**Kick-off: greenhouse roof washing machine**

A growers' cooperative wants to stop sending people up with poles. Algae and old shading chalk have to be scrubbed off its roofs, and the houses stand too close together for a lift. We will build a self-driven roof washer that travels along the gutters. Volume is 10 a year.

**The roof**
- Gutters are 200 mm wide with a flat floor, and the glass edge lies 70 mm above it. A stop post 300 mm high and 80 mm wide stands at each end.
- The glass slopes at 19 to 21 degrees and measures up to 1.67 m from gutter to ridge. Glazing bars stand up to 20 mm proud.
- The machine's weight belongs in the gutter, not on the glass.

**The work**
- Travel at 15 m/min, and cover 1,500 m of gutter on a charge.
- Wash at least 0.65 m of slope on both sides in one trip out and back. Extra trips may do the rest, up to the ridge.
- Stop unaided at both ends.
- Water comes from the cooperative's pump at 70 bar and 40 l/min, through a G1/2 connection. The hose drags with 300 N, and with up to 150 N where it leaves the machine high up. Nothing else may trail.

**Limits**
- On-board supply is 24 V DC, with 600 W in steady running. Protection is IP55, outdoors, with detergent.
- It fits a store bay 2.7 m long, 1.8 m wide and 2.0 m high. The hoist takes 250 kg.
- Wherever it invites a foot, it carries 800 N.
- A dead machine comes home on a rope with 1,000 N at most.
- One person sets it up on the roof by hand. The cooperative's handyman services it with ordinary spanners.

**Maker**
A general machine and fabrication shop. It stocks tube, bar and plate in inch sizes, and it will not pay for moulds or casting patterns for this product.

---

**1. What the brief loads onto the machine**

The hose takes 300 N. Rolling resistance, taken as 5 % of 190 kg, adds about 100 N, so the drive must pull 400 N on wet metal. Other cases are 800 N on a step, 150 N high on the hose mast, 1,000 N on the tow eye, half the machine on each lifting arm, and 70 bar in the pipes.

**2. One gutter, two wings**

A bridge over the ridge, running in two gutters, would wash a whole bay at once. With 1.67 m of glass at 20 degrees it would be about 3.1 m wide, and the store allows 1.8 m. So the machine runs in one gutter on two in-line wheels, 560 mm in diameter and about 1,220 mm apart. A wing reaches over the glass on each side.

Two in-line wheels do not stand up by themselves. Four 200 x 50 tyres on adjustable posts roll on the glass, 1,355 mm across, and only steady the machine.

**3. Grip decides the drive**

Driving one wheel is simpler. The rear wheel carries more, about 58 % of the weight. With a wet friction of 0.3 it pulls 0.58 x 1,864 N x 0.3 = 324 N, less than the 400 N needed. Both wheels together give 559 N, so both are driven.

- One 0.37 kW brake motor turns an 80:1 worm reducer, and two 08B-1 chains step down 15:30. Speed is 1,370 / 160 x π x 0.56 m = 15.1 m/min.
- Torque is 2.58 N m x 80 x 0.55 = 114 N m at the reducer and 227 N m at the wheels, or 811 N of pull.
- A limiter slips at 100 N m, which leaves 714 N of pull. If one chain takes it all, the force is 100 / 0.0305 = 3.3 kN against 18 kN breaking load.
- The limiter also lets a dead machine roll. 200 N m / 0.28 m is 714 N, plus rolling resistance.
- Pillow blocks slide 18 mm along slotted stools, pushed by jack screws. Taking out two links needs about 15 mm at the front wheel, where the chain runs steepest.

**4. Brushes turned by the water**

Four brushes at 3 N m and 120 rpm need 38 W each. Electric motors would add over 150 W to a steady 528 W (19 A for the drive, 3 A for controls) and break the 600 W limit. Water at 4 l/min and 70 bar carries 467 W into each head, so small turbines do the work and no live lead goes out on the wings.

Each wing has two 265 mm cup brushes, 352 mm apart along the slope, which leaves an 87 mm strip. A third brush per side would close it, but would raise the flow from 34 to 42 l/min, above the pump's 40. Instead the operator moves each carriage 170 mm outward for the return trip.

Both brushes hang on a tube that slides in its hanger and rests on a stop collar. The collar is set for 17 mm of bristle bend, and a glazing bar can lift the tube.

For the ridge, the hanger is unscrewed and clamped to a loose extension bar. Wings long enough to do this permanently would not fit the store.

**5. Setting the slope from one handwheel**

A rope winch needs a pawl and can drop both wings. A Tr20 x 4 screw has a lead angle of 4 degrees, below the friction angle of an acetal nut on stainless, so it holds without a brake. Its crosshead pulls both wings through stays, from 17 to 22 degrees. The design load is 200 N.

**6. Knowing where the roof ends**

A counter alone drifts when a wheel slips, so it slows the machine but ends no run. Stopping is done by switches:

- At the far end, a whisker meets the stop post. Two discs riding on the glass also drop off its edge.
- Each disc's pivot stands 115 mm above the glass, with a 120 mm lever and a 75 mm disc radius. The lever lies folded at 71 degrees. Its switch allows 85, so the disc clears a 29 mm bar in either direction.
- At the home end, two tail whiskers do the job. Each has its own switch and cable, so one that jams does not let the machine run on.

All of them go to a safety relay on two channels. It removes torque, closes the spring brake and shuts the water.

**7. Frame and covers**

The chassis is 304 stainless tube, TIG welded, because it lives in detergent and needs no paint. Rails are 76.2 x 38.1 x 2. Wings are 6063 aluminium tube, 57.15 x 31.75 x 3, to keep the lifted weight down. The hood is 1.52 mm stainless sheet.

A foot at a step's outer edge, all on one beam, gives 800 N x 315 mm = 252 N m. On a section modulus of 10,700 mm³ that is 24 MPa.

The centre of gravity lies about 195 mm ahead of the tower. Hung by the tower itself, the machine would tilt about 17 degrees nose down, so two lifting arms are bolted to the tower head and reach forward. Each has five holes for the sling's shackle, 30 mm apart, and the first lift shows which one hangs level. At the outermost, 1,000 N gives 106 MPa in the arm and about 32 MPa in the tower posts.

**8. Power, cables and hoses**

Two 12 V, 30 Ah lithium iron phosphate batteries sit under the tread plates. They need their own charger, which is not among the parts yet, because one for lead batteries does not suit them. The cabinet behind the mast holds the switchgear, with one terminal block per cable gland. Cables cross a tray over the drive sprockets. Hoses run from a manifold under the hood to the riser and to each carriage, and from there to each brush. The supply hose is guided by a roller on the mast.

**Making, at ten a year**

- Tube, bar and angle: sawn and drilled; mitres where members meet at an angle.
- Plates and guards: laser cut, folded where needed, welded or bolted. Tread plates are punched and embossed.
- Shafts, bushes, nut and hubs: turned from bar. The plastic pieces that we make are acetal.
- Gutter wheels: plasma cut with stock left, then milled on rim and bore.
- Bought: motor, reducer, chains, bearings, brushes, valves, fittings, switches, cabinet, tyres, and the ABS rings on the front wheel, cut to size.

**Assembly**

1. Weld the chassis, tower and mast.
2. Fit wheels, gearmotor, chains, then guards.
3. Fit manifold, lift nut and screw.
4. Fit covers, handwheel, steps, batteries and cabinet.
5. Pin on the wings, with their carriages already in place; add stays, lifting arms, brushes and outriggers.
6. Fit riser, boom and end switches; lay hoses and cables.

Motor, brake and water valve are reached through a 490 x 300 mm hatch. Taking the hood off means removing the boom, the handwheel and the lifting arms first.

**Check against the brief**

- Speed 15 m/min: met at the motor's rated speed, 15.1; low batteries bring it down to about 13 before the controller cuts out at 21 V, which is still to be put to the buyer.
- Washed width 0.65 m: met, about 0.75 m of glass per side with the carriages moved 170 mm.
- Reach 1.67 m: to be tested. The bars are long enough, but it takes further trips and longer branch hoses, which the model lacks so far.
- Slope 19 to 21 degrees: met, 17 to 22.
- Bars 20 mm: met at the discs, 29 mm on a 20 degree roof and 24.7 mm at 19 degrees, where the posts go down further than the glass under the discs. Discs of 160 mm instead of 150 would just miss there, with 19.7 mm. The outrigger tyres also cross the bars and rock the machine; to be tested.
- 1,500 m per charge: met at a 400 N pull. A full 26 Ah would last 1,800 m there, so the 30 Ah lithium batteries give nearly 1,800 x 30 / 26 = 2,080 m. Lead batteries of 26 Ah give only about two thirds of it at such a current, some 1,200 m. At the motor's full 19 A, about twice that pull, the charge would end after 30 / 22 h x 60 x 15.1 = 1,235 m.
- Water: met, 34 of 40 l/min through a G1/2 inlet; valves and filters are rated for 100 bar, the brushes for 70.
- Hose: to be tested. Nothing else trails, as batteries and radio ride along. Against the 400 N pull stand 559 N of grip, but the wet friction of 0.3 must be measured. 150 N at the roller's top gives 55 MPa in the mast pin; the weld and plate under it must be worked out.
- 600 W steady: met, 528 W. Short peaks reach 672 W.
- IP55: to be tested. The bought enclosures are IP66, but we drill the cabinet. The detergent has to be tried on ABS and aluminium.
- Store bay: met, about 2.41 x 1.63 x 1.77 m with the discs folded forward.
- 250 kg: to be weighed; estimates run from 190 to about 217 kg.
- Step 800 N: to be tested. The beams hold it at 24 MPa, and 304 yields at 205; their welds to the rails and the tread plate have not been worked out.
- Tow 1,000 N: to be tested. It works out at about 814 N with the limiter set to 100 N m. At 120 N m it would be about 950 N, and the setting may scatter by more than the difference.
- Stops at both ends: to be tested. At the home end either of the two tail switches stops the machine by itself.
- Weight off the glass: to be tested. At rest nearly all of it stands in the gutter. A person on a step's outer edge puts about 380 N on the tyres of that side, and a sideways hose pull about 320 N. Both need a trial on real glass, at ground level and together, 700 N and a margin; if that fails, the steps need a prop, square to the glass, on a board tied to the machine and laid across two glazing bars before anyone climbs up, and the glass must still carry the hose's 320 N alone, with a margin.
- Set up by one person, serviced with spanners: to be tested.
- Inch stock, no moulds: met, our own pieces are cut, bent, embossed, turned or milled from it.

Open hazards: the front chain guard stands only 4 mm from its wheel, so the main switch must be off before anyone reaches under the hood, until a further guard keeps hands out from below. ABS rings, glued to both faces, close that wheel's windows to fingers; the sensor counts through them. The rear wheel has no rings and needs them too.

The prop for the steps is not in the model. Glass and treads must be tested under load before release.

design.py (build123d, millimetres) builds the pieces and their assembly, and ends with product, the parts list, where each made piece names the folder of its shop programs. Its other words: bodies: what moves as one, the first standing still; joins: how the copies of a body hold; joints: a tree, each at 0 in the pose drawn; stops: copies that meet at the end of a range; loops: pins that close a linkage; couples: gears, screws, belts and cables; rolls: how it runs on the floor; cables: drawn only; order: each copy with the way it comes from, and how far; show: about six seconds of the product at work; along: threaded on before the wire is fixed; yearly: how many are made in a year; spec: the ratings, loads, sizes and flows of such a product; drives: what moves each axis; tools: tool points with their payload. Part 1 of 5:

FILE: design.py
"""V-shaped greenhouse roof washer that runs in one gutter. x points along the gutter to the nose, y to the left, z up."""

import math
from collections import defaultdict, namedtuple
from contextlib import contextmanager
from functools import cache

from build123d import *


AHEAD, OUT, UP = Vector(1, 0, 0), Vector(0, 1, 0), Vector(0, 0, 1)
RIGHT, LEFT = -1, 1
SIDES = {RIGHT: "right", LEFT: "left"}
ON_END = (Align.CENTER, Align.CENTER, Align.MIN)
HANGING = (Align.CENTER, Align.CENTER, Align.MAX)


def sin(degrees):
    return math.sin(math.radians(degrees))


def cos(degrees):
    return math.cos(math.radians(degrees))


def tan(degrees):
    return math.tan(math.radians(degrees))


# ---- Stock. A section is w along x and h along y
Section = namedtuple("Section", "w h wall", defaults=[0])
SKIN, PLATE_3, PLATE_5, PLATE_6, PLATE_10 = 1.52, 3.04, 4.76, 6.35, 9.53
RAIL_TUBE = Section(76.2, 38.1, 2)
BEAM_TUBE = Section(76.2, 38.1, 2.5)
STOOL_TUBE = Section(63.5, 38.1, 5)
SLEEVE_TUBE = Section(57.15, 38.1, 2.5)
POST_TUBE = Section(31.75, 31.75, 2)
SKID_TUBE = Section(38.1, 25.4, 2)
ARM_TUBE = Section(19.05, 19.05, 1.5)
FEELER_TUBE = Section(12.7, 25.4, 1.5)
TOWER_TUBE = Section(38.1, 25.4, 2.5)
HEAD_TUBE = Section(38.1, 63.5, 3)
MAST_TUBE = Section(44.45, 44.45, 2.5)
YOKE_TUBE = Section(44.45, 44.45, 3.2)
POLE_TUBE = Section(38.1, 38.1, 2)
BEARER_TUBE = Section(25.4, 25.4, 2.5)
WING_TUBE = Section(31.75, 57.15, 3)
CARRIAGE_TUBE = Section(63.5, 31.75, 2.5)
FRONT_BAR_TUBE = Section(31.75, 31.75, 2.5)
EXTENSION_TUBE = Section(25.4, 25.4, 1.5)
LOWER_BAR_TUBE = Section(25.4, 25.4, 1.2)
FRAME_FLAT, FRAME_ANGLE = Section(31.75, 6.35), Section(31.75, 31.75, 3)
FOOT_BAR = Section(31.75, 31.75)
RISER_POST_BAR = Section(25.4, 44.45)
HANGER_BAR = Section(12.7, 44.45)
COLLAR_TUBE = Section(25.4, 25.4, 3)
NUT_BAR = Section(9.525, 25.4)
MANIFOLD_BAR = Section(38.1, 38.1)
PIPE_D, PIPE_WALL, ROD_D, PIPE_BEND = 12.7, 1.5, 9.525, 50

# ---- Threads and fasteners. Screws without a lock nut or jam nut go in with medium threadlocker, which also keeps stainless from galling
PITCH = {4: 0.7, 5: 0.8, 6: 1, 8: 1.25, 10: 1.5, 12: 1.75}
CLEAR = {4: 4.5, 5: 5.5, 6: 6.6, 8: 9, 10: 11, 12: 12.5}
FLATS = {5: 8, 6: 10, 8: 13, 10: 16, 12: 18}
HEX_HEAD = {5: 3.5, 6: 4, 8: 5.3, 10: 6.4, 12: 7.5}
NUT_HIGH = {5: 4.7, 6: 5.2, 8: 6.8, 10: 8.4, 12: 10.8}
NYLON_RING, JAM_NUT = {5: 1.5, 6: 1.8, 12: 3.6}, {8: 4, 10: 5}  # heights: ISO 7040 collar, ISO 4035
CAP_HEAD = {5: (8.5, 4), 6: (10, 5), 8: (13, 6)}  # head diameter, key
WASHER = {5: (5.3, 10, 1), 6: (6.4, 12, 1.6), 10: (10.5, 20, 2), 16: (17, 30, 3)}  # bore, outside, thickness
E_CLIP = {8: (16, 1), 12: (23, 1.3)}  # by groove diameter: outside, thickness
RIVET_NUT = {5: (7, 12, 5.5), 6: (9, 14, 6.5), 8: (11, 16.5, 8)}  # hole, length, threaded length
RIVET_SINK = 1  # depth of its countersunk head
THUMB_HEAD = {6: (20, 8), 10: (30, 12)}  # knurled head: diameter, height
LEAD_IN = 0.5  # chamfer at the mouth of a bore
Pipethread = namedtuple("Pipethread", "d pitch core")
G14, G12 = Pipethread(13.157, 1.337, 11.8), Pipethread(20.955, 1.814, 19)  # ISO 228 G1/4 and G1/2
VENT = 4.5  # drain and vent of a closed tube

# ---- Chassis
RAIL_Y, RAIL_BOTTOM, RAIL_FRONT, RAIL_REAR = 83, 380, 292, -1520
RAIL_Z, RAIL_TOP = RAIL_BOTTOM + RAIL_TUBE.w / 2, RAIL_BOTTOM + RAIL_TUBE.w
INSIDE, FLANK = RAIL_Y - RAIL_TUBE.h / 2, RAIL_Y + RAIL_TUBE.h / 2
NOSE_FACE = RAIL_FRONT + PLATE_6
TAIL_TOP, INLET_Y, INLET_Z = 560, 40, 515  # water inlet
INLET_D, INLET_LONG, INLET_INSIDE = 27, 36, 12  # G1/2 weld socket
TAIL_EYE_Z = RAIL_Z + 20  # takes the hose's drag, and the rope that hauls a dead machine home

# ---- Gutter wheels and their drive
WHEEL_D, WHEEL_WIDE, TREAD = 560, 19.05, 5
WINDOW_D, WINDOW_R, WINDOWS, WINDOW_TURN = 154, 168, 6, 44
SHIELD = (520, 130, 1.5)  # closes the front wheel's windows to fingers: outside, bore, thickness
AXLE_Z, SHAFT_D, SHAFT_LONG = WHEEL_D / 2, 25, 210
SHAFT_PLAY = 0.04  # comes off the shafts, so that hubs and bearings slide on
BLOCK_H, BLOCK_LONG, BLOCK_FOOT, BLOCK_BOLTS, GRUB_AT = 36.5, 140, 15, 105, 14.8  # UCP205 pillow block
RING_INSIDE, RING_OUTSIDE = 14.3, 19.8  # its inner ring, from the middle of the housing
TAKE_UP = (-6, 12)  # travel of an axle away from the drive; more than it needs for two links to be taken out of its chain
STOOL_LONG, JACK_LUG, JACK_LAP, JACK_LONG = 166, (38, 30), 10, 40  # a jack screw pushes each pillow block along its stool
SPACER_D, SPACER_LONG = 38.1, 15.7  # three spacers, hub and sprocket fill each shaft between its bearings
KEY_W, KEY_H, KEY_DEEP, KEYWAY_TOP = 8, 7, 4, 15.8  # DIN 6885 key on a 25 shaft
SHORT_KEY, LONG_KEY, WHEEL_KEYS, DRIVE_KEYS = 40, 63, (-22, 39), (-50, 41)  # lengths and y of the keys
CHAIN_PITCH, ROLLER_D, LINK_H, TOOTH_WIDE = 12.7, 8.51, 11.81, 7.2  # chain 08B-1
SMALL_TEETH, LARGE_TEETH = 15, 30
SPROCKET_HUB = {SMALL_TEETH: (45, 28), LARGE_TEETH: (70, 28)}  # diameter, overall length
STACK_END = RAIL_Y - RING_INSIDE - SPACER_LONG  # where the hub begins on the right and the sprocket ends on the left
SPROCKET_SEAT = STACK_END - SPROCKET_HUB[LARGE_TEETH][1]
HUB_FLANGE, HUB_BOLT_R = (110, 12), 41  # diameter and length
HUB_BOSS, HUB_SPIGOT = (55, STACK_END - HUB_FLANGE[1] - WHEEL_WIDE / 2), (45, SPROCKET_SEAT - SPACER_LONG + WHEEL_WIDE / 2)
LINKS = {"front": 96, "rear": 160}
CHAIN_Y = {"front": SPROCKET_SEAT + TOOTH_WIDE / 2, "rear": STACK_END - TOOTH_WIDE / 2}
WORM_RATIO, WORM_OFFSET, REDUCER_FOOT, REDUCER_TOP, REDUCER_WIDE = 80, 63, 72, 95, 112  # size 63 worm reducer
REDUCER_BOLTS, REDUCER_LUG = (100, 85), 12
LIMITER_NUT, SLIP_TORQUE = (58, 16), 100  # ring nut of the reducer's torque limiter, and the N m to which it is set
MOTOR_FLANGE, MOTOR_SPIGOT, MOTOR_BOLT_R, MOTOR_SHAFT, MOTOR_D, MOTOR_LONG = 105, 70, 42.5, 14, 138, 265  # IEC 71 B14 with brake
MOTOR_RPM, MOTOR_TORQUE, WORM_EFFICIENCY = 1370, 2.58, 0.55
COLLAR_D, COLLAR_LONG, DRIVE_END = 31, 5, 77  # drive shaft
SENSOR_X, SENSOR_Z, SENSOR_D, SENSOR_LONG, SENSOR_GAP = -70, 480, 18, 70, 7.5  # counts the front wheel's windows through their shield
TROUGH_R, TROUGH_RIM, TROUGH_GAP, TROUGH_BACK = 85, 8, 3, INSIDE - 1  # chain guards that hang under the left rail
TROUGH_Y = {"front": 15, "rear": 35}  # the front guard leaves no room for a finger beside its wheel, the rear one 25
TROUGH_DRAIN, TROUGH_DRAIN_AT = (30, 8), -10  # slot in each guard's floor
CHAIN_ROOF_Z, CHAIN_ROOF_KNEE = RAIL_TOP - 3, {"front": -85, "rear": -900}  # a roof closes each guard from above, and rises from its knee to the tray
TROUGH_SHORT, CHEEK_LAP = {"front": 26, "rear": 78}, (40, 12)  # each guard's wall ends so far from the drive shaft; a roof's cheek laps the tray and the rail
TROUGH_FLANGE, TROUGH_BOLT = {"front": (120, 240), "rear": (120, 480)}, 20  # from the axle; bolts from the flange's ends
TRAY_X, TRAY_FOOT_END, TRAY_Y, TRAY_TOP = (-860, -290), -475, (16, 80), 586  # covers the drive sprockets and carries the cables
TRAY_BOLT_X, TRAY_BOLT_Y = (-830, -500), 93
BELLY_X, BELLY_BOLT_X, BELLY_DRAIN = (-694, -272), (-660, -300), 8  # closes the drive from below, between the troughs


def pitch_radius(teeth):
    return CHAIN_PITCH / 2 / sin(180 / teeth)


def chain_span(links):
    """Centre distance of a chain, and the angle of its runs to the line of centres."""
    span = links * CHAIN_PITCH / 2
    for _ in range(8):
        slant = math.degrees(math.asin((pitch_radius(SMALL_TEETH) - pitch_radius(LARGE_TEETH)) / span))
        span = (links - SMALL_TEETH * (0.5 + slant / 180) - LARGE_TEETH * (0.5 - slant / 180)) * CHAIN_PITCH / 2 / cos(slant)
    return span, slant


DRIVE_Z = RAIL_TOP + PLATE_10 + REDUCER_FOOT
REACH = {end: math.sqrt(chain_span(links)[0] ** 2 - (DRIVE_Z - AXLE_Z) ** 2) for end, links in LINKS.items()}
DRIVE_X = -REACH["front"]
AXLE_X = {"front": 0, "rear": DRIVE_X - REACH["rear"]}
REDUCER_Y = CHAIN_Y["front"] + TOOTH_WIDE / 2 - SPROCKET_HUB[SMALL_TEETH][1] - REDUCER_WIDE / 2
DRIVE_START = REDUCER_Y - REDUCER_WIDE / 2 - LIMITER_NUT[1]

# ---- Tower and wing lift
TOWER_X, TOWER_TOP, TOWER_GAP, FLOOR_TOP = -904, 1172, 12.7, 962
TOWER_PITCH = (TOWER_GAP + TOWER_TUBE.h) / 2
HEAD_TOP = TOWER_TOP + HEAD_TUBE.w
SCREW_D, SCREW_LEAD, THREAD_DEEP, THREAD_TIP, THREAD_ANGLE = 20, 4, 2.25, 1.37, 30  # Tr20 x 4
SCREW_BOTTOM, SCREW_SHOULDER, SCREW_TOP, JOURNAL_D, RUN_OUT = 955, 1168.7, 1244, 16, 12
HEAD_BUSH_D, HEAD_BUSH_FLANGE = 25, (34, 4)
BUSH_GRIP, BUSH_PLAY = 0.08, 0.2  # acetal bushes: the bore allows for the press and for water
NUT_SLEEVE_D, NUT_SLEEVE_LONG, NUT_SLEEVE_Z = 50, 42, 1070
NUT_D, NUT_COLLAR_LONG, NUT_NECK, NUT_THREADED, NUT_POCKET = 34, 8, 45, 36, 3
NUT_CUP = (42, 28)  # the sleeve is a cup that sits on the nut's shoulder: diameter, depth
BLADE_H, STAY_Y, STAY_Z = 32, 125, 1096
HANDWHEEL_D, HANDWHEEL_RIM, HANDWHEEL_DISH, HANDWHEEL_HUB, CROSS_PIN = 180, 18, 38, (38, 28), 5  # DIN 950
CROSS_PIN_LONG = 36
HANDWHEEL_Z = HEAD_TOP + HEAD_BUSH_FLANGE[1]
SLING_HOLES, SLING_BOLT = (135, 165, 195, 225, 255), 17  # lifting arms, from the tower's axis; the middle hole stands above the centre of gravity
EYE = {8: (36, 20, 13), 10: (45, 25, 17)}  # DIN 580: ring outside, ring inside and collar, shank

# ---- Mast and cabinet
MAST_X, MAST_TOP, POLE_LONG, POLE_BOLTS = -1261, 1321, 183, 60
MAST_Y = FLANK - MAST_TUBE.w / 2
GUSSET_BAR, GUSSET_LONG = Section(12.7, 38.1), 14  # fills each corner under the yoke
MAST_PIN_D, MAST_PIN_LONG = 19.05, 150
MAST_GROOVE = (14, 20, 7)  # for the tip of the roller's screw: diameter, middle from the pin's top, width
MAST_ROLLER_D, MAST_ROLLER_LONG, MAST_ROLLER_BAND, MAST_ROLLER_GAP = 62, 236, (65, 80), 14
CABINET_W, CABINET_H, CABINET_D, CABINET_Z, CABINET_WALL, DOOR_D = 650, 400, 240, 735, 4, 20
CABINET_X = MAST_X - MAST_TUBE.h / 2 - FRAME_FLAT.h
FRAME_Y, FRAME_H, FRAME_BOLTS = 312, 405, (40, 365)
LID_LONG, LID_SLOPE, LID_LIP, LID_SKIRT, LID_SCREWS, LID_SCREW_Z = 276, 5, 20, 24, (-40, -180), 388
BACKPLATE, BACKPLATE_BOLTS, BACKPLATE_STAND = (560, 350), (520, 310), 16
DIN_LONG, DIN_ROWS, DIN_BOLTS = 540, (80, -90), 258  # EN 60715 rail 35 x 7.5
GLAND_D, GLAND_HOLE, GLAND_X, GLAND_PITCH, GLANDS = 20, 20.4, -110, 40, 9  # M20 x 1.5
BUTTON_HOLE, BUTTON_X, BUTTONS = 22.3, -175, {"Stop button": 310, "Main switch": 210, "Charging socket": 110}  # in the left wall, so that the door carries no lead
# Place along the upper rail, width, height and depth of each device
DEVICES = {"Circuit breaker": (-215, 36, 85, 70), "Contactor": (-160, 45, 77, 85), "Motor controller": (-85, 72, 143, 90), "Control fuse": (-25, 18, 85, 70),
           "Safety relay": (25, 45, 99, 112), "Controller": (115, 108, 90, 58), "Radio receiver": (210, 53, 90, 60)}
TERMINAL_BLOCK = (36, 50, 45)  # one for each gland, on the lower rail

JUNCTION, JUNCTION_X, JUNCTION_BOLTS, JUNCTION_FOOT, JUNCTION_SOCKET = (60, 34, 200), -1000, 84, 4, 136  # stands on the right rail

# ---- Hood and panels
CROWN, BROW_X, NOSE, HEM, ROOF_SLOPE = (-210, 1081), 70, (242, 630), 500, 9.7
HOOD_Y, FLARE_X, FOLD_R = 143, -541, 2
WAIST_Y = FLANK + SKIN
SLOT_NEAR, SLOT_FAR, SLOT_TOP, STRIP_BOTTOM, SEAM = 78, 175, 897, 597, 0.5
PANEL_BOLT_Z, BEARER_BOLT_X, MAST_BOLT_Z, PANEL_STEP = (850, 653), -1160, 659, 725
COVER_BOLT_X, COVER_TAB, COVER_TAB_BOLT = (-1185, -990), (32, 36), 22  # the tabs stand against the mast's legs
HATCH_X, HATCH_Z, HATCH_LAP = (-470, 20), (630, 930), 24  # opening in the left side for motor, brake and water valve
NOTCH_X, NOTCH_D = 190, 50
SHELF_X, SHELF_LONG, SHELF_TOP, SHELF_LIP, HOOD_BOLT_Z = -215, 270, 600, 42, 575  # carries the water valve
MANIFOLD_X, MANIFOLD_LONG, MANIFOLD_PORT, MANIFOLD_BOLTS = -70, 90, 55, (25, 75)
VALVE_LONG, STRAINER_LONG = 70, 70
HOSE_BEND, MANIFOLD_BORE = (30, 56), 12  # height and reach of the bent hose ends on the manifold


def roof(x):
    """Height of the sloping top of hood and cover."""
    return CROWN[1] + (x - CROWN[0]) * tan(ROOF_SLOPE)


# ---- Outriggers, measured outward (s) and square to the glass (n) from the rail's flank
GLASS_SLOPE, OUTRIGGER_X = 20, {"front": -7, "rear": -1457}
POST_S, POST_TOP, POST_FOOT, TYRE_N = 470, 164, -247, -227
BEAM_LONG = POST_S - POST_TUBE.w / 2 - SLEEVE_TUBE.wall
SLEEVE_N, SLEEVE_LONG, CLAMP_N, SLEEVE_HOLE_N = -43, 140, (68, -17), 27
TYRE_D, TYRE_WIDE, RIM_D, TYRE_S, AXLE_TUBE = 200, 50, 100, 530, (17, 60)
AXLE_SPACER, AXLE_HOLE = TYRE_S - AXLE_TUBE[1] / 2 - POST_S + POST_TUBE.w / 2, 20  # welded through the tube, so the axle bolt clamps solid metal
SKID_LONG, SKID_MITRE, REAR_SKID_LONG, REAR_SKID_RISE, SKID_BOLT = 410, 60, 800, 5, 30
ARM_S, ARM_N, ARM_RISE, ARM_LONG, CROSS_ARM_LONG = 464, -212, 15, 372, 129
FEELER_TOP, FEELER_LONG, FEELER_BOLTS, FEELER_PIVOT_N = 98, 320, 60, -212
FEELER_SWING, GLASS_N = 85, TYRE_N - TYRE_D / 2
SWITCH_W, SWITCH_D, SWITCH_HEAD, SWITCH_LONG, SWITCH_HOLES = 40, 44, 20, 105, ((32, 92), 15)  # EN 50041, holes 30 x 60
SPINDLE_D, SPINDLE_OUT, SPINDLE_FLATS = 10, 50, (8, 6, 2.8)  # the lever's seat: diameter, across flats, length
LEVER_LONG, LEVER_WIDE, DISC_D, DISC_THICK = 120, 20, 150, 3  # both levers hang in line with their switches and fold alike either way
END_SWITCH_Y, NOSE_SWITCH_Z = -50, 392
TAIL_SWITCH_Z = 310  # ends the return run, below hose and rope
WHISKER_THICK, WHISKER_WIDE, WHISKER_R, WHISKER_OUT, WHISKER_RISE, WHISKER_DROP = 5, 6, 58, 112, 42, 195
STEP_X, STEP_N, STEP_S, STEP_BOLTS, STEP_BOLT_N, STEP_SKIRT = -1170, 88, (40, 315), (110, 260), 18, 30
STEP_REAR, STEP_FRONT = OUTRIGGER_X["rear"] - BEAM_TUBE.h / 2, STEP_X + BEAM_TUBE.h / 2
GRIP_PITCH, GRIP_STEP, GRIP_BAR, GRIP_HIGH = 52, 13, (26, 4.5, 2), 1.5  # bars of the tread plate: top's length, width and radius
BATTERY, BATTERY_S, BATTERY_BOLTS = (220, 170, 130), 210, 200  # the grey case's contents
HOSE_CLAMP_S, HOSE_D, BRANCH_D, CABLE_D = 290, 20, 15, 7
HOSE_R, BRANCH_R = 130, 85  # tightest bends of the hoses under the hood
CLIP_X, CLIP_S, CLIP_PAD = -9, (290, 385), (12, 2)  # cable clips on the front beams; their pads' width and height
CLAMPS = {"pipe": (42, 16.5, 26, PIPE_D), "hose": (50, 18, 33, HOSE_D)}  # DIN 3015 halves: width, height, bolts, bore
CLAMP_SINK, CLAMP_RIB, CLAMP_POCKET = 8, 2.5, 6  # depth of their counterbores; their ribs, and the depth between them

# ---- Wings and carriages, measured from the wing's hinge
HINGE_Y, HINGE_Z, WING_SLOPE = 135, 460, 22
WING_RAIL_X, WING_HEEL, WING_TIP, WING_ROOT_S = 54, -22, 670, 45
WING_HALF = WING_RAIL_X + WING_TUBE.w / 2
HINGE_PIN_D, HINGE_BORE, WING_BUSH_D, WING_BUSH_FLANGE = 15.875, 16, 22, (31, 3)
HINGE_LUG_X = WING_HALF + WING_BUSH_FLANGE[1] + 0.75 + PLATE_6 / 2
HINGE_GROOVE, HINGE_PIN_LONG = HINGE_LUG_X + PLATE_6 / 2 + 0.6, 170
LUG_S, LUG_N, LUG_WIDE = WING_TIP - WING_TUBE.w / 2, 106, 30
STOP_S, STOP_N, INNER_STOP_S = (630, 658), 16, 84
CLEVIS_SQUARE, CLEVIS_SLOT, CLEVIS_LONG, CLEVIS_PIN, PIN_HOLE, ROD_START = 20, 40, 60, 10, 10.1, 44  # DIN 71752 G10 x 40
ROD_THREAD = 60  # the handwheel sets the wings from 17 to 22 degrees, and with the clevises screwed home from 23 to 27
SADDLE_S, PAD_THICK, PAD_PLAY, PAD_BOLTS, PAD_BOLT_N = (97, 432), 12, 0.25, (44, 65), 44
SADDLE_SPAN = SADDLE_S[1] - SADDLE_S[0] - PLATE_6
GIRDER_X, GIRDER_N, TIE_AT, LOCK_AT = 97, 6.5, (-70, 75), (320, 22)
GIRDER_FACE, GIRDER_TOP, GIRDER_BOTTOM = GIRDER_X + CARRIAGE_TUBE.h / 2, GIRDER_N + CARRIAGE_TUBE.w / 2, GIRDER_N - CARRIAGE_TUBE.w / 2
FRONT_BAR_X, FRONT_BAR_S, STUB_S, FEED_S, FEED_HOLE, SOCKET_X = 168, (80, 435), (150, 413), 235, 16.5, 116
SOCKET_LOCK_S = 140
FRONT_BAR_N = GIRDER_BOTTOM + FRONT_BAR_TUBE.w / 2
STUB_LONG = FRONT_BAR_X - FRONT_BAR_TUBE.w / 2 - GIRDER_FACE
GUARD_S, GUARD_X, GUARD_SLOPE, GUARD_TOP, GUARD_BOLTS, GUARD_FLAP = (114, 415), 32, 40, 160, (135, 395), 480
SHOE_LONG, SHOE_S, SHOE_N, SHOE_LIP = 320, (320, 430), -95, 26
HANGER_S, HANGER_N, HANGER, COVER_THICK = 105, -28, (105, 44.45, 50.8), 8  # block: along n, s and x
HANGER_BOLTS, HANGER_PLATE_LONG = 21, 64  # two screws straddle the front bar, or an extension bar, and clamp the block to it
HANGER_GROOVE = ARM_TUBE.w + 0.25  # wide and deep: the drop tube slides in it, so the brushes ride over the glazing bars
COVER_SCREWS = [(a, b) for a in (-40, 0, 40) for b in (-16, 16)]
DROP_TOP, FOOT_N, FOOT_LONG, FOOT_PORT = 155, -245, 100, 18  # the heads hang parallel to the wing and just clear of the ground
DROP_RISE, STOP_COLLAR_LONG, BRISTLE_BEND = 110, 25, 17  # the stop collar is set so that the bristles bend by 10 to 25 on the glass
NIPPLE_LONG, NECK_LONG, NECK_HIGH, CAP_D, BRISTLE_D, BRISTLE_LONG, TUFTS = 30, 130, 28, 170, 265, 138, 60
NIPPLE_NUT, BRUSH_INLET = 7, (22, 24)  # a lock nut at each end of a nipple, at 30 N m; the steel inlet in the head's neck
BRUSH_STUD = (12, 14)  # thread and length; it tightens the way the brush turns
# The extension bars lie across the right guard's ridge: where along it, and how far they overhang behind it
UPPER_BAR, LOWER_BAR, UPPER_BAR_REST, LOWER_BAR_REST = (310, 760), (260, 980), 210, (95, 543)
BAR_CANT, BAR_LEAN = 0.45, 19.4
UPPER_BAR_LONG, LOWER_BAR_LONG, BAR_SPIGOT, BAR_HOLES = 1850, 1965, (180, 100), (1200, 1600)

# ---- Riser and spray boom
RISER_X = NOSE_FACE + RISER_POST_BAR.w + CLAMPS["pipe"][1]
RISER_POST_Z, RISER_POST_LONG, RISER_CLAMP_Z = 425, 115, (463, 517)
SOCKET, BORE, TEE_ARM, ELBOW_STUB, UNION_LONG, NUT_FLATS = 15, 9, 36, 30, 50, 22  # cutting-ring fittings for 1/2 inch tube
HOLDERS = {"Nozzle holder": 52, "Short nozzle holder": 26}
NOZZLE_LONG, FILTER_LONG, COCK_LONG = 14, 80, 62
NOZZLE_BORE = 0.8  # 3 litres a minute at 70 bar; six nozzles and four brushes take 34
FEED_TEE_Z, KNEE_Z, RISER_LEAN, FOOT_KNEE_Z, FOOT_LEAN, GUTTER_TEE = 715, 850, 4, 430, 17, 125
BRACE_ROOT, UNION_AT, STAY_AT, NECK_KNEE, NECK_TOP = 42, (182, 247), 318, 500, 62  # up the leaning riser from its knee; the last from the neck's knee to the boom
BOOM_TILT, BOOM_LONG, BRACE_AT = 18, 765, 670
TIP_ROLL, TIP_SWIVEL = {RIGHT: 100, LEFT: -25}, {RIGHT: (65, 50), LEFT: (15, 40)}  # as the nozzles are aimed
ANCHOR_X, ANCHOR_LONG, ANCHOR_WIDE, ANCHOR_BOLTS, STANDOFF = -272, 110, 40, 25, (16, 30)


# ======== Shapes that many pieces share ========

def sawn(section, length, start=0, end=0):
    """A length of stock along z from 0; a mitre moves the cut by its tangent times x. A number for the section is a round rod."""
    with BuildPart() as bar:
        with BuildSketch(Plane.XY.offset(-80)):
            if not isinstance(section, Section):
                Circle(section / 2)
            elif section.wall:
                RectangleRounded(section.w, section.h, section.wall + 1)
                RectangleRounded(section.w - 2 * section.wall, section.h - 2 * section.wall, 1, mode=Mode.SUBTRACT)
            else:
                Rectangle(section.w, section.h)
        extrude(amount=length + 160)
        split(bisect_by=Plane((0, 0, 0), z_dir=(-sin(start), 0, cos(start))), keep=Keep.TOP)
        split(bisect_by=Plane((0, 0, length), z_dir=(-sin(end), 0, cos(end))), keep=Keep.BOTTOM)
    return bar.part


def rod(d, start, way, length, mode=Mode.ADD):
    """Adds a cylinder to the part that is being built."""
    with Locations(Plane(Vector(start), z_dir=way).location):
        Cylinder(d / 2, length, align=ON_END, mode=mode)


def hole(d, start, way, depth):
    rod(d, start, way, depth, Mode.SUBTRACT)


def wall_hole(d, section, z, face=1, y=0):
    """A hole in the +x or -x wall of a tube."""
    hole(d, (face * section.w / 2, y, z), -face * AHEAD, section.wall + 0.5)


def rivet_seat(d, section, z, way=AHEAD, across=0):
    """Countersunk hole for a rivet nut in the wall of a tube that faces the given way."""
    bore = RIVET_NUT[d][0]
    start = way * (abs(way.X) * section.w + abs(way.Y) * section.h) / 2 + Vector(abs(way.Y) * across, abs(way.X) * across, z)
    with Locations(Plane(start, z_dir=way).location):
        CounterSinkHole(bore / 2, bore / 2 + RIVET_SINK, section.wall + 0.5, 90)


def cross_hole(d, section, z, way=AHEAD):
    """A hole through both walls of a tube."""
    hole(d, UP * z - way * max(section.w, section.h), way, 2 * max(section.w, section.h))


def drilled(d, start, way, depth):
    """A blind hole that ends in the drill's point."""
    hole(d, start, way, depth)
    with Locations(Plane(Vector(start) + way * depth, z_dir=way).location):
        Cone(d / 2, 0, d / 2 / tan(59), align=ON_END, mode=Mode.SUBTRACT)


def lead_in(d, start, way):
    """Chamfers the mouth of a bore."""
    with Locations(Plane(Vector(start), z_dir=way).location):
        Cone(d / 2 + LEAD_IN, d / 2, LEAD_IN, align=ON_END, mode=Mode.SUBTRACT)


Tapped = namedtuple("Tapped", "d pitch core start way thread depth")


def tapped(*holes):
    """Blind threads at their major diameter, with the tap drill's hole beyond."""
    for h in holes:
        drilled(h.core, h.start, h.way, h.depth)
        hole(h.d, h.start, h.way, h.thread)


def metric(d, start, way, thread):
    return Tapped(d, PITCH[d], round(d - PITCH[d] + 0.04, 1), Vector(start), way, thread, thread + 3 * PITCH[d])


def hexagon(flats, start, way, length):
    """Adds a hexagon with chamfered corners."""
    with BuildPart(mode=Mode.PRIVATE) as nut:
        with BuildSketch():
            RegularPolygon(flats / 2, 6, major_radius=False)
        extrude(amount=length)
        corner, edge = flats * 0.58, flats * 0.06
        add(turned([(0, 0), (flats * 0.48, 0), (corner, edge), (corner, length - edge), (flats * 0.48, length), (0, length)]), mode=Mode.INTERSECT)
    with Locations(Plane(Vector(start), z_dir=way).location):
        add(nut.part)


def turned(profile):
    """A closed profile of (radius, z), revolved about z."""
    with BuildPart(mode=Mode.PRIVATE) as piece:
        with BuildSketch(Plane.XZ):
            with BuildLine():
                Polyline(*profile, close=True)
            make_face()
        revolve(axis=Axis.Z)
    return piece.part


def stepped(steps, bore=0, edge=0.5):
    """Profile of a turned piece from its (diameter, length) steps along z, chamfered at both ends."""
    points, z = [], 0
    for d, length in steps:
        points += [(d / 2, z), (d / 2, z + length)]
        z += length
    first, last = points[0][0], points[-1][0]
    return [(bore / 2, 0), (first - edge, 0), (first, edge), *points[1:-1], (last, z - edge), (last - edge, z), (bore / 2, z)]


def outline(*corners):
    """Adds a polygon to the sketch; a third number rounds that corner."""
    with BuildSketch(mode=Mode.PRIVATE) as shape:
        with BuildLine():
            Polyline(*[c[:2] for c in corners], close=True)
        make_face()
        for x, y, radius in (c for c in corners if len(c) == 3):
            fillet(shape.vertices().sort_by_distance((x, y, 0))[0], radius)
    face = shape.sketch.face()
    add(face if face.normal_at().Z > 0 else -face)


def holes(d, *centres):
    with Locations(*centres):
        Circle(d / 2, mode=Mode.SUBTRACT)


def beside(line, gap):
    """The polyline that runs at a distance to the right of another."""
    points = [Vector(*p) for p in line]
    normals = [(b - a).normalized().cross(UP) for a, b in zip(points, points[1:])]
    return [tuple(p + (m + n) * (gap / (1 + m.dot(n))))[:2] for p, m, n in zip(points, normals[:1] + normals, normals + normals[-1:])]


def folded(line, thick, radius):
    """Adds the section of a folded sheet to the sketch. The metal lies to the right of the line; radius is the inside one."""
    points = [Vector(*p) for p in line]
    right = [(b - a).cross(c - b).Z < 0 for a, b, c in zip(points, points[1:], points[2:])]
    other = beside(line, thick)
    near = [line[0], *((*p, radius + thick * r) for p, r in zip(line[1:], right)), line[-1]]
    far = [other[0], *((*p, radius + thick * (not r)) for p, r in zip(other[1:], right)), other[-1]]
    outline(*near, *far[::-1])


def bent(corners, d, wall=0):
    """Rod or pipe through corners in the xz plane."""
    with BuildPart() as pipe:
        with BuildLine():
            FilletPolyline(*corners, radius=PIPE_BEND)
        with BuildSketch(Plane(corners[0], z_dir=corners[1] - corners[0])):
            Circle(d / 2)
            if wall:
                Circle(d / 2 - wall, mode=Mode.SUBTRACT)
        sweep()
    return pipe.part


class Frame:
    """Axes (along the gutter, outward, up) on one side of the machine, tilted up outward. Pieces that serve both sides are symmetric about their own xz plane."""

    def __init__(self, side=LEFT, origin=(0, 0, 0), tilt=0):
        self.side, self.tilt = side, tilt
        self.origin = Vector(origin[0], side * origin[1], origin[2])

    def way(self, v):
        v = Vector(v).rotate(Axis.X, self.tilt)
        return Vector(v.X, self.side * v.Y, v.Z)

    def point(self, *p):
        return self.origin + self.way(Vector(*p))

    def at(self, p, z=UP, x=None):
        x = x if x is not None else AHEAD if abs(z.X) < 0.9 else UP
        return Plane(self.point(p), x_dir=self.way(x), z_dir=self.way(z)).location


WORLD = Frame()


def wing_frame(side):
    return Frame(side, (TOWER_X, HINGE_Y, HINGE_Z), WING_SLOPE)


def outrigger_frame(side, x):
    return Frame(side, (x, FLANK, RAIL_Z), GLASS_SLOPE)


def heading(degrees):
    """A direction in the xz plane."""
    return Vector(cos(degrees), 0, sin(degrees))


def chain_layout(end):
    """Direction from the drive to a wheel, the share of a pitch at which the first pin stands, and the angle of that wheel's key."""
    span, slant = chain_span(LINKS[end])
    toward = math.degrees(math.atan2(AXLE_Z - DRIVE_Z, AXLE_X[end] - DRIVE_X))
    phase = (toward - slant) * SMALL_TEETH / 360 % 1
    tooth = 360 / LARGE_TEETH
    gap = toward + 90 - slant - (phase - span * cos(slant) / CHAIN_PITCH) * tooth
    return toward, phase, gap + tooth * round((WINDOW_TURN - gap) / tooth)


def toward_drive(end, distance):
    """The x that lies so far from a wheel's axle toward the drive."""
    return AXLE_X[end] + distance * math.copysign(1, DRIVE_X - AXLE_X[end])


def trough_bolts(end):
    start, stop = TROUGH_FLANGE[end]
    return [toward_drive(end, start + TROUGH_BOLT), toward_drive(end, stop - TROUGH_BOLT)]


def trough_line(end, first, last):
    """The outside of a chain guard seen from the side: from the height first down behind the sprocket, and along the lower run up to the height last."""
    rise = math.degrees(math.atan2(DRIVE_Z - AXLE_Z, REACH[end])) - chain_span(LINKS[end])[1]
    facet, knee, floor = TROUGH_R * tan(22.5), TROUGH_R * tan(rise / 2), AXLE_Z - TROUGH_R
    corners = [(-TROUGH_R, first), (-TROUGH_R, AXLE_Z - facet), (-facet, floor), (knee, floor), (knee + (last - floor) / tan(rise), last)]
    return [(toward_drive(end, distance), z) for distance, z in corners]


STAY_ENDS = (Vector(TOWER_X, STAY_Y, STAY_Z), wing_frame(LEFT).point(0, LUG_S, LUG_N))
STAY_LONG = (STAY_ENDS[1] - STAY_ENDS[0]).length

# The riser leans back above its knee; the boom lies across it, parallel to the left slope.
RISER = Pos(RISER_X, 0, KNEE_Z) * Rot(0, -RISER_LEAN, 0)
BOOM_WAY, BOOM_UP = OUT.rotate(Axis.X, BOOM_TILT), UP.rotate(Axis.X, BOOM_TILT)
BOOM_MIDDLE = UP * NECK_KNEE + BOOM_UP * NECK_TOP
PIPE_STOP = TEE_ARM - SOCKET
FILTER_Z, COCK_Z = FEED_TEE_Z - TEE_ARM, FEED_TEE_Z + TEE_ARM
GUTTER_WAY = heading(-90 - FOOT_LEAN)
FOOT_PIPE = [UP * (FILTER_Z - FILTER_LONG + SOCKET), UP * FOOT_KNEE_Z, UP * FOOT_KNEE_Z + GUTTER_WAY * (GUTTER_TEE - PIPE_STOP)]
RISER_PIPE = [UP * (COCK_Z + COCK_LONG - SOCKET), UP * KNEE_Z, UP * KNEE_Z + heading(90 + RISER_LEAN) * (UNION_AT[0] + SOCKET)]
NECK_PIPE = [UP * (UNION_AT[1] + UNION_LONG - SOCKET), UP * NECK_KNEE, UP * NECK_KNEE + heading(90 - BOOM_TILT) * (NECK_TOP - PIPE_STOP)]
ROOF_WAY, ROOF_UP = heading(ROOF_SLOPE), heading(90 + ROOF_SLOPE)
ANCHOR_FOOT = Vector(ANCHOR_X, 0, roof(ANCHOR_X))
ANCHOR_END = ANCHOR_FOOT + ROOF_UP * (STANDOFF[1] + PLATE_5 / 2) + ROOF_WAY * (ANCHOR_LONG / 2)


def riser_stay_path():
    """From the plate on the hood, rising gently over its crown, and square onto the riser."""
    square = heading(RISER_LEAN)
    last = (RISER * Pos(0, 0, STAY_AT)).position - square * (PIPE_D / 2)
    first = ANCHOR_END + ROOF_WAY * 60
    return [ANCHOR_END, first, last - square * 90, last]


def brace_layout(side):
    """A brace's foot on the riser's skin, its direction, length and two mitres, in the riser's axes."""
    foot = Vector(0, side * PIPE_D / 2, BRACE_ROOT)
    run = BOOM_MIDDLE + BOOM_WAY * (side * BRACE_AT) - BOOM_UP * (PIPE_D / 2) - foot
    rise = math.degrees(math.atan2(run.Z, abs(run.Y)))
    return foot, run.normalized(), run.length, rise, rise - side * BOOM_TILT - 90


# ======== Chassis ========

def chassis_rail():
    with BuildPart() as rail:
        add(sawn(RAIL_TUBE, RAIL_FRONT - RAIL_REAR))
        wall_hole(VENT, RAIL_TUBE, 40, face=-1)
        for x in BELLY_BOLT_X:
            rivet_seat(6, RAIL_TUBE, x - RAIL_REAR, -AHEAD)
    return rail.part


def make_right_rail():
    with BuildPart() as rail:
        add(chassis_rail())
        for k in (-1, 1):
            rivet_seat(5, RAIL_TUBE, JUNCTION_X + k * JUNCTION_BOLTS / 2 - RAIL_REAR)
    return rail.part


def make_left_rail():
    with BuildPart() as rail:
        add(chassis_rail())
        for end in LINKS:
            for x in trough_bolts(end):
                rivet_seat(6, RAIL_TUBE, x - RAIL_REAR, -AHEAD)
        for x in TRAY_BOLT_X:
            rivet_seat(6, RAIL_TUBE, x - RAIL_REAR, across=RAIL_Y - TRAY_BOLT_Y)
    return rail.part


def switch_holes():
    """The four fixing holes of a limit switch: across it, and along it from its spindle."""
    return [(k * SWITCH_HOLES[1], along) for along in SWITCH_HOLES[0] for k in (-1, 1)]


SWITCH_TAB = [END_SWITCH_Y + k * (SWITCH_W / 2 + 3) for k in (LEFT, RIGHT)]


def make_nose_plate():
    (left, right), top = SWITCH_TAB, NOSE_SWITCH_Z + SWITCH_LONG
    with BuildPart() as plate:
        with BuildSketch(Plane.XZ):
            outline((-FLANK, RAIL_BOTTOM, 3), (FLANK, RAIL_BOTTOM, 3), (FLANK, RAIL_TOP, 3), (left, RAIL_TOP), (left, top, 3), (right, top, 3), (right, RAIL_TOP), (-FLANK, RAIL_TOP, 3))
            holes(5, *[(END_SWITCH_Y + a, NOSE_SWITCH_Z + b) for a, b in switch_holes()])
        extrude(amount=PLATE_6 / 2, both=True)
    return plate.part


def make_tail_plate():
    (left, right), bottom = SWITCH_TAB, TAIL_SWITCH_Z + SWITCH_HEAD
    with BuildPart() as plate:
        with BuildSketch(Plane.XZ):
            outline((-FLANK, RAIL_BOTTOM, 3), (right, RAIL_BOTTOM, 3), (right, bottom, 3), (left, bottom, 3), (left, RAIL_BOTTOM, 3),
                    (-left, RAIL_BOTTOM, 3), (-left, bottom, 3), (-right, bottom, 3), (-right, RAIL_BOTTOM, 3), (FLANK, RAIL_BOTTOM, 3), (FLANK, TAIL_TOP, 15), (-FLANK, TAIL_TOP, 15))
            holes(INLET_D + 0.3, (INLET_Y, INLET_Z))
            holes(5, *[(k * END_SWITCH_Y + a, TAIL_SWITCH_Z + b) for k in (-1, 1) for a, b in switch_holes()])
            holes(CLEAR[10], (0, TAIL_EYE_Z))
        extrude(amount=PLATE_6 / 2, both=True)
    return plate.part


STOOL_SLOTS = [(TAKE_UP[1] - TAKE_UP[0] + CLEAR[10], (STOOL_LONG + k * BLOCK_BOLTS) / 2) for k in (-1, 1)]  # length and middle
STOOL_END = STOOL_LONG / 2 - sum(TAKE_UP) / 2  # from the axle toward the drive
NUT_BAR_LONG = BLOCK_BOLTS + NUT_BAR.h


def make_bearing_stool():
    with BuildPart() as stool:
        add(sawn(STOOL_TUBE, STOOL_LONG))
        with BuildSketch(Plane.YZ.offset(-STOOL_TUBE.w / 2)):
            for length, at in STOOL_SLOTS:
                with Locations((0, at)):
                    SlotOverall(length, CLEAR[10], rotation=90)
        extrude(amount=STOOL_TUBE.wall, mode=Mode.SUBTRACT)
    return stool.part


def make_nut_bar():  # slides inside a stool and takes both bolts of its pillow block
    with BuildPart() as bar:
        add(sawn(NUT_BAR, NUT_BAR_LONG))
        for k in (-1, 1):
            cross_hole(10, NUT_BAR, (NUT_BAR_LONG + k * BLOCK_BOLTS) / 2)
    return bar.part


def make_jack_lug():
    with BuildPart() as lug:
        with BuildSketch():
            with Locations((BLOCK_FOOT / 2 + JACK_LAP - JACK_LUG[1] / 2, 0)):
                RectangleRounded(*JACK_LUG[::-1], 3)
            holes(8, (0, 0))
        extrude(amount=PLATE_10)
    return lug.part


def reducer_holes():
    return [(i * REDUCER_BOLTS[0] / 2, j * REDUCER_BOLTS[1] / 2) for i in (-1, 1) for j in (-1, 1)]


def make_motor_bed():  # spans both rails and is cut back where the front chain dips
    with BuildPart() as bed:
        with BuildSketch():
            outline((-75, -118, 8), (100, -118, 8), (100, 8, 8), (15, 8, 8), (15, FLANK - 8, 8), (-75, FLANK - 8, 8))
            holes(8, *[(x, REDUCER_Y + y) for x, y in reducer_holes()])
        extrude(amount=PLATE_10)
    return bed.part


def make_sensor_bracket():
    with BuildPart() as bracket:
        with BuildSketch(Plane.XZ):
            outline((-18, RAIL_TOP - 30 - SENSOR_Z, 2), (18, RAIL_TOP - 30 - SENSOR_Z, 2), (18, 18, 8), (-18, 18, 8))
            holes(SENSOR_D + 0.5, (0, 0))
        extrude(amount=PLATE_5 / 2, both=True)
    return bracket.part


def make_shelf_leg():
    with BuildPart() as leg:
        add(sawn(POST_TUBE, SHELF_TOP - PLATE_3 - RAIL_TOP))
        wall_hole(VENT, POST_TUBE, 20)
    return leg.part


def manifold_holes():
    return [(MANIFOLD_BOLTS[0], -13), (MANIFOLD_BOLTS[1], 13)]


def make_shelf():
    half = HOOD_Y - SKIN
    with BuildPart() as shelf:
        with BuildSketch(Plane.YZ.offset(-30)):
            folded([(-half, -SHELF_LIP), (-half, 0), (half, 0), (half, -SHELF_LIP)], PLATE_3, 4)
        extrude(amount=SHELF_LONG)
        hole(CLEAR[6], (0, -HOOD_Y, HOOD_BOLT_Z - SHELF_TOP), OUT, 2 * HOOD_Y)
        for x, y in manifold_holes():
            hole(CLEAR[5], (MANIFOLD_X - SHELF_X + x, y, 0), -UP, PLATE_3)
    return shelf.part


def make_hinge_lug():
    root = FLANK - HINGE_Y
    with BuildPart() as lug:
        with BuildSketch(Plane.XZ):
            outline((root, RAIL_BOTTOM + 8 - HINGE_Z), (-15, RAIL_BOTTOM + 8 - HINGE_Z, 8), (24, -15, 15), (24, 24, 20), (root, 24, 15))
            holes(HINGE_BORE, (0, 0))
        extrude(amount=PLATE_6 / 2, both=True)
    return lug.part


RISER_POST_THREADS = [metric(6, (RISER_POST_BAR.w / 2, k * CLAMPS["pipe"][2] / 2, z - RISER_POST_Z), -AHEAD, 13) for z in RISER_CLAMP_Z for k in (-1, 1)]


def make_riser_post():
    with BuildPart() as post:
        add(sawn(RISER_POST_BAR, RISER_POST_LONG))
        tapped(*RISER_POST_THREADS)
    return post.part


# ======== Running gear, inside of the hood ========

def keyway(length, at):
    """Sinks a key's seat into the +x side of a shaft."""
    with BuildSketch(Plane((SHAFT_D / 2 - KEY_DEEP, 0, at), x_dir=UP, z_dir=AHEAD), mode=Mode.PRIVATE) as seat:
        SlotOverall(length, KEY_W)
    extrude(seat.sketch, amount=KEY_H, mode=Mode.SUBTRACT)


WHEEL_SHAFT = stepped([(SHAFT_D - SHAFT_PLAY, SHAFT_LONG)], edge=1)
DRIVE_SHAFT = stepped([(COLLAR_D, COLLAR_LONG), (SHAFT_D - SHAFT_PLAY, DRIVE_END - DRIVE_START)], edge=1)
WHEEL_SEATS = [(SHORT_KEY, SHAFT_LONG / 2 + y) for y in WHEEL_KEYS]
DRIVE_SEATS = [(LONG_KEY, COLLAR_LONG + y - DRIVE_START) for y in DRIVE_KEYS]


def make_wheel_shaft():
    with BuildPart() as shaft:
        add(turned(WHEEL_SHAFT))
        for seat in WHEEL_SEATS:
            keyway(*seat)
    return shaft.part


def make_drive_shaft():
    with BuildPart() as shaft:
        add(turned(DRIVE_SHAFT))
        for seat in DRIVE_SEATS:
            keyway(*seat)
    return shaft.part


def keyed_bore():
    """Cuts the shaft's bore along z, with its keyway toward +x."""
    Cylinder(SHAFT_D / 2, 400, mode=Mode.SUBTRACT)
    with Locations((KEYWAY_TOP / 2, 0, 0)):
        Box(KEYWAY_TOP, KEY_W, 400, mode=Mode.SUBTRACT)


WHEEL_HUB = stepped([HUB_BOSS, HUB_FLANGE, HUB_SPIGOT], SHAFT_D, edge=1)
HUB_BOLTS = [(HUB_BOLT_R * cos(a), HUB_BOLT_R * sin(a)) for a in (45, 135, 225, 315)]


def make_wheel_hub():
    with BuildPart() as hub:
        add(turned(WHEEL_HUB))
        lead_in(SHAFT_D, (0, 0, 0), UP)
        lead_in(SHAFT_D, (0, 0, WHEEL_HUB[-1][1]), -UP)
        keyed_bore()
        for x, y in HUB_BOLTS:
            hole(CLEAR[8], (x, y, HUB_BOSS[1]), UP, HUB_FLANGE[1])
        hole(6, (HUB_BOSS[0] / 2, 0, HUB_BOSS[1] / 2), -AHEAD, HUB_BOSS[0] / 2)  # set screw onto the key
    return hub.part


SHAFT_SPACER = stepped([(SPACER_D, SPACER_LONG)], SHAFT_D)


def make_shaft_spacer():
    with BuildPart() as spacer:
        add(turned(SHAFT_SPACER))
        lead_in(SHAFT_D, (0, 0, 0), UP)
        lead_in(SHAFT_D, (0, 0, SPACER_LONG), -UP)
        keyed_bore()
    return spacer.part


WHEEL_BORE = HUB_SPIGOT[0] + 0.1


def make_gutter_wheel(stock=0):
    with BuildPart() as wheel:
        with BuildSketch():
            Circle(WHEEL_D / 2 - TREAD + stock)
            with PolarLocations(WINDOW_R, WINDOWS):
                Circle(WINDOW_D / 2, mode=Mode.SUBTRACT)
            holes(WHEEL_BORE - 2 * stock, (0, 0))
            holes(8, *HUB_BOLTS)
        extrude(amount=WHEEL_WIDE / 2, both=True)
    return wheel.part


def slot_wide(d):
    """Of the slot in a guard that clears a hub of this diameter over the whole take-up."""
    return d + 2 * TROUGH_GAP + TAKE_UP[1] - TAKE_UP[0]


def shaft_slot(end, d):
    """Lets a guard up over the wheel's shaft."""
    r = d / 2 + TROUGH_GAP
    with Locations((toward_drive(end, -sum(TAKE_UP) / 2), AXLE_Z - r)):
        RectangleRounded(slot_wide(d), 2 * (RAIL_TOP - AXLE_Z), r, align=(Align.CENTER, Align.MIN), mode=Mode.SUBTRACT)


def trough_band(end):
    line, start, stop = trough_line(end, RAIL_TOP, RAIL_BOTTOM - TROUGH_RIM), TROUGH_Y[end] + SKIN, TROUGH_BACK - SKIN
    with BuildPart() as band:
        with BuildSketch(Plane.XZ.offset(-start)):
            folded(line if end == "front" else line[::-1], SKIN, FOLD_R)
        extrude(amount=start - stop)
        with BuildSketch(Plane((toward_drive(end, TROUGH_DRAIN_AT), (start + stop) / 2, AXLE_Z - TROUGH_R))):
            SlotOverall(*TROUGH_DRAIN)
        extrude(amount=SKIN, mode=Mode.SUBTRACT)
    return band.part

CHAIN_ROOF_END = {"front": (TRAY_X[1] + TROUGH_GAP, TRAY_TOP - 4), "rear": (TRAY_X[0] - TROUGH_GAP, TRAY_TOP - 4)}
TROUGH_HUB = {"front": SPACER_D, "rear": SPROCKET_HUB[LARGE_TEETH][0]}  # what passes through each guard's wall


def trough_wall(end):
    """The wheel's side. It rises to the roof and the tray, and reaches over the belly plate to the reducer."""
    line, inner = trough_line(end, RAIL_TOP, RAIL_BOTTOM - TROUGH_RIM), toward_drive(end, REACH[end] - TROUGH_SHORT[end])
    over_belly, top = RAIL_BOTTOM + TROUGH_GAP, CHAIN_ROOF_END[end][1]
    with BuildPart() as wall:
        with BuildSketch(Plane.XZ.offset(-TROUGH_Y[end])):
            outline(*line, (line[-1][0], over_belly), (inner, over_belly, 5), (inner, top, 5), CHAIN_ROOF_END[end], (CHAIN_ROOF_KNEE[end], RAIL_TOP))
            shaft_slot(end, TROUGH_HUB[end])
        extrude(amount=-SKIN)
    return wall.part


def trough_hanger(end):
    """The rail's side, with a flange that is bolted under the rail."""
    rim, (start, stop) = RAIL_BOTTOM - TROUGH_RIM, sorted(toward_drive(end, distance) for distance in TROUGH_FLANGE[end])
    with BuildPart() as hanger:
        with BuildSketch(Plane.XZ.offset(-TROUGH_BACK)):
            outline(*trough_line(end, rim, rim))
            shaft_slot(end, SPACER_D)
        extrude(amount=SKIN)
        with BuildSketch(Plane.YZ.offset(start)):
            folded([(TROUGH_BACK - SKIN, rim - 5), (TROUGH_BACK - SKIN, RAIL_BOTTOM), (FLANK - 3, RAIL_BOTTOM)], SKIN, FOLD_R)
        extrude(amount=stop - start)
        for x in trough_bolts(end):
            hole(CLEAR[6], (x, RAIL_Y, RAIL_BOTTOM), -UP, SKIN)
    return hanger.part


def roof_line(end):
    """The upper face of a chain's roof seen from the side, from behind its sprocket to the tray."""
    return [(toward_drive(end, TROUGH_GAP + SKIN - TROUGH_R), CHAIN_ROOF_Z), (CHAIN_ROOF_KNEE[end], CHAIN_ROOF_Z), CHAIN_ROOF_END[end]]


def chain_roof(end):
    """Its tongue fills the slot in the guard's wall above the wheel's shaft."""
    wall, hub = TROUGH_Y[end], TROUGH_HUB[end]
    edge = wall + SKIN + TROUGH_GAP
    with BuildPart() as strip:
        with BuildSketch(Plane.XZ.offset(-edge)):
            folded(sorted(roof_line(end)), SKIN, FOLD_R)
        extrude(amount=edge - INSIDE)
        with BuildSketch(Plane.YZ.offset(toward_drive(end, -sum(TAKE_UP) / 2))):
            folded([(wall, AXLE_Z + hub / 2 + TROUGH_GAP), (wall, CHAIN_ROOF_Z), (edge + 5, CHAIN_ROOF_Z)], SKIN, FOLD_R)
        extrude(amount=slot_wide(hub) / 2 - TROUGH_GAP, both=True)
    return strip.part


def roof_cheek(end):
    """Closes the side between the rail and the rising roof."""
    _, knee, top = (Vector(*p) for p in beside(roof_line(end), SKIN if end == "rear" else -SKIN))
    toe, inner, low = knee + (top - knee).normalized() * 8, top.X + math.copysign(CHEEK_LAP[0], top.X - knee.X), RAIL_TOP - CHEEK_LAP[1]
    with BuildPart() as cheek:
        with BuildSketch(Plane.XZ.offset(-INSIDE)):
            outline((toe.X, low), (toe.X, toe.Y), (top.X, top.Y), (inner, top.Y, 5), (inner, low, 5))
        extrude(amount=SKIN)
    return cheek.part


def make_belly_plate():
    middle = sum(BELLY_X) / 2
    with BuildPart() as plate:
        with BuildSketch():
            with Locations((middle, 0)):
                RectangleRounded(BELLY_X[1] - BELLY_X[0], 2 * (FLANK - 3), 8)
            holes(CLEAR[6], *[(x, k * RAIL_Y) for x in BELLY_BOLT_X for k in SIDES])
            holes(BELLY_DRAIN, *[(x, 0) for x in (*BELLY_BOLT_X, middle)])
        extrude(amount=-SKIN)
    return plate.part


def make_cable_tray():
    (start, stop), (edge, wall) = TRAY_X, TRAY_Y
    with BuildPart() as tray:
        with BuildSketch(Plane.YZ.offset(start)):
            folded([(FLANK - 1, RAIL_TOP), (wall, RAIL_TOP), (wall, TRAY_TOP - SKIN), (edge, TRAY_TOP - SKIN)], SKIN, FOLD_R)
        extrude(amount=stop - start)
        with BuildSketch(Plane.XZ):  # clears the motor bed
            outline((TRAY_FOOT_END, RAIL_TOP - 1), (stop + 1, RAIL_TOP - 1), (stop + 1, RAIL_TOP + PLATE_10 + 3), (TRAY_FOOT_END, RAIL_TOP + PLATE_10 + 3))
        extrude(amount=-2 * FLANK, mode=Mode.SUBTRACT)
        for x in TRAY_BOLT_X:
            hole(CLEAR[6], (x, TRAY_BOLT_Y, RAIL_TOP), UP, SKIN)
    return tray.part


# ======== Tower and wing lift ========

def make_tower_post():
    with BuildPart() as post:
        add(sawn(TOWER_TUBE, TOWER_TOP - RAIL_TOP))
        for z in PANEL_BOLT_Z:
            rivet_seat(6, TOWER_TUBE, z - RAIL_TOP)
    return post.part


def make_tower_floor():
    with BuildPart() as floor:
        with BuildSketch():
            RectangleRounded(HEAD_TUBE.h, 2 * INSIDE, 1)
            RectangleRounded(28, 28, 3, mode=Mode.SUBTRACT)
        extrude(amount=-PLATE_10)
    return floor.part


def make_tower_head():
    with BuildPart() as head:
        add(sawn(HEAD_TUBE, 2 * (FLANK - PLATE_6)))
        cross_hole(HEAD_BUSH_D, HEAD_TUBE, FLANK - PLATE_6)
    return head.part


def make_head_cap():
    with BuildPart() as cap:
        with BuildSketch(Plane.XZ):
            RectangleRounded(HEAD_TUBE.h, HEAD_TUBE.w, HEAD_TUBE.wall + 1)
            holes(CLEAR[10], (-SLING_BOLT, 0), (SLING_BOLT, 0))
        extrude(amount=PLATE_6 / 2, both=True)
    return cap.part


def make_lifting_arm():
    """Its x points ahead from the tower's axis."""
    start, end, half = -HEAD_TUBE.h / 2, SLING_HOLES[-1] + HEAD_TUBE.w / 2, HEAD_TUBE.w / 2
    with BuildPart() as arm:
        with BuildSketch(Plane.XZ):
            outline((start, -half, 4), (end, -half, 15), (end, half, 15), (start, half, 4))
            holes(CLEAR[10], (-SLING_BOLT, 0), (SLING_BOLT, 0))
            holes(CLEAR[12], *[(x, 0) for x in SLING_HOLES])
        extrude(amount=PLATE_10 / 2, both=True)
    return arm.part


HEAD_BUSH = stepped([HEAD_BUSH_FLANGE, (HEAD_BUSH_D + BUSH_GRIP, HEAD_TUBE.w)], JOURNAL_D + BUSH_PLAY)


def make_head_bush():
    with BuildPart() as bush:
        add(turned(HEAD_BUSH))
    return bush.part


def thread_groove(root, mouth, tip, first, turns):
    """Cuts a right-handed trapezoidal groove from the radius root, where it is tip wide, out past the radius mouth."""
    past = mouth + math.copysign(0.3, mouth - root)
    wide = tip + 2 * abs(past - root) * tan(THREAD_ANGLE / 2)
    section = Face(Wire.make_polygon([(root, 0, -tip / 2), (past, 0, -wide / 2), (past, 0, wide / 2), (root, 0, tip / 2)]))
    turn = Solid.sweep(section, Edge.make_helix(SCREW_LEAD, SCREW_LEAD, mouth), is_frenet=True)
    for odd in (0, 1):
        add([Pos(0, 0, first + k * SCREW_LEAD) * turn for k in range(odd, turns, 2)], clean=False, mode=Mode.SUBTRACT)


SCREW_THREADED = SCREW_SHOULDER - SCREW_BOTTOM - RUN_OUT
SCREW_ROOT = SCREW_D / 2 - THREAD_DEEP
SCREW_RELIEF = (SCREW_THREADED, SCREW_THREADED + 8)
LIFT_SCREW = stepped([(SCREW_D, SCREW_SHOULDER - SCREW_BOTTOM), (JOURNAL_D - 0.08, SCREW_TOP - SCREW_SHOULDER)], edge=1)
CROSS_PIN_Z = HANDWHEEL_Z + HANDWHEEL_HUB[1] / 2


def make_lift_screw():
    with BuildPart() as screw:
        add(turned(LIFT_SCREW))
        add(turned([(SCREW_ROOT - 0.1, SCREW_RELIEF[0]), (SCREW_D, SCREW_RELIEF[0]), (SCREW_D, SCREW_RELIEF[1]), (SCREW_ROOT - 0.1, SCREW_RELIEF[1])]), mode=Mode.SUBTRACT)
        hole(CROSS_PIN, (-SCREW_D, 0, CROSS_PIN_Z - SCREW_BOTTOM), AHEAD, 2 * SCREW_D)
        thread_groove(SCREW_ROOT, SCREW_D / 2, THREAD_TIP, -SCREW_LEAD, math.ceil(SCREW_THREADED / SCREW_LEAD) + 1)
    return screw.part


NUT_CORE, NUT_ROOT = SCREW_D - SCREW_LEAD, SCREW_D / 2 + 0.25
NUT_LONG = NUT_SLEEVE_LONG + NUT_COLLAR_LONG + NUT_NECK
NUT_PHASE = (SCREW_BOTTOM + SCREW_LEAD / 2 - NUT_SLEEVE_Z) % SCREW_LEAD
NUT_SEAT_D, NUT_SCREW_Z = NUT_D - 0.1, (NUT_CUP[1] + NUT_SLEEVE_LONG) / 2
LIFT_NUT = stepped([(NUT_CUP[0] - 0.6, NUT_CUP[1]), (NUT_SEAT_D, NUT_SLEEVE_LONG + NUT_COLLAR_LONG - NUT_CUP[1]), (NUT_D - 1, NUT_NECK)], NUT_CORE)
NUT_RELIEF_D = 22
NUT_POCKETS = [(6.2, Vector(k * NUT_D / 2, 0, NUT_SCREW_Z), -k * AHEAD, NUT_POCKET) for k in (-1, 1)]  # for the set screws that keep it from turning


def make_lift_nut():
    with BuildPart() as nut:
        add(turned(LIFT_NUT))
        drilled(NUT_RELIEF_D, (0, 0, NUT_LONG), -UP, NUT_LONG - NUT_THREADED)
        for pocket in NUT_POCKETS:
            hole(*pocket)
        thread_groove(NUT_ROOT, NUT_CORE / 2, THREAD_TIP + 0.2, NUT_PHASE - 2 * SCREW_LEAD, NUT_THREADED // SCREW_LEAD + 3)
    return nut.part


NUT_SLEEVE = stepped([(NUT_SLEEVE_D, NUT_SLEEVE_LONG)], NUT_D)
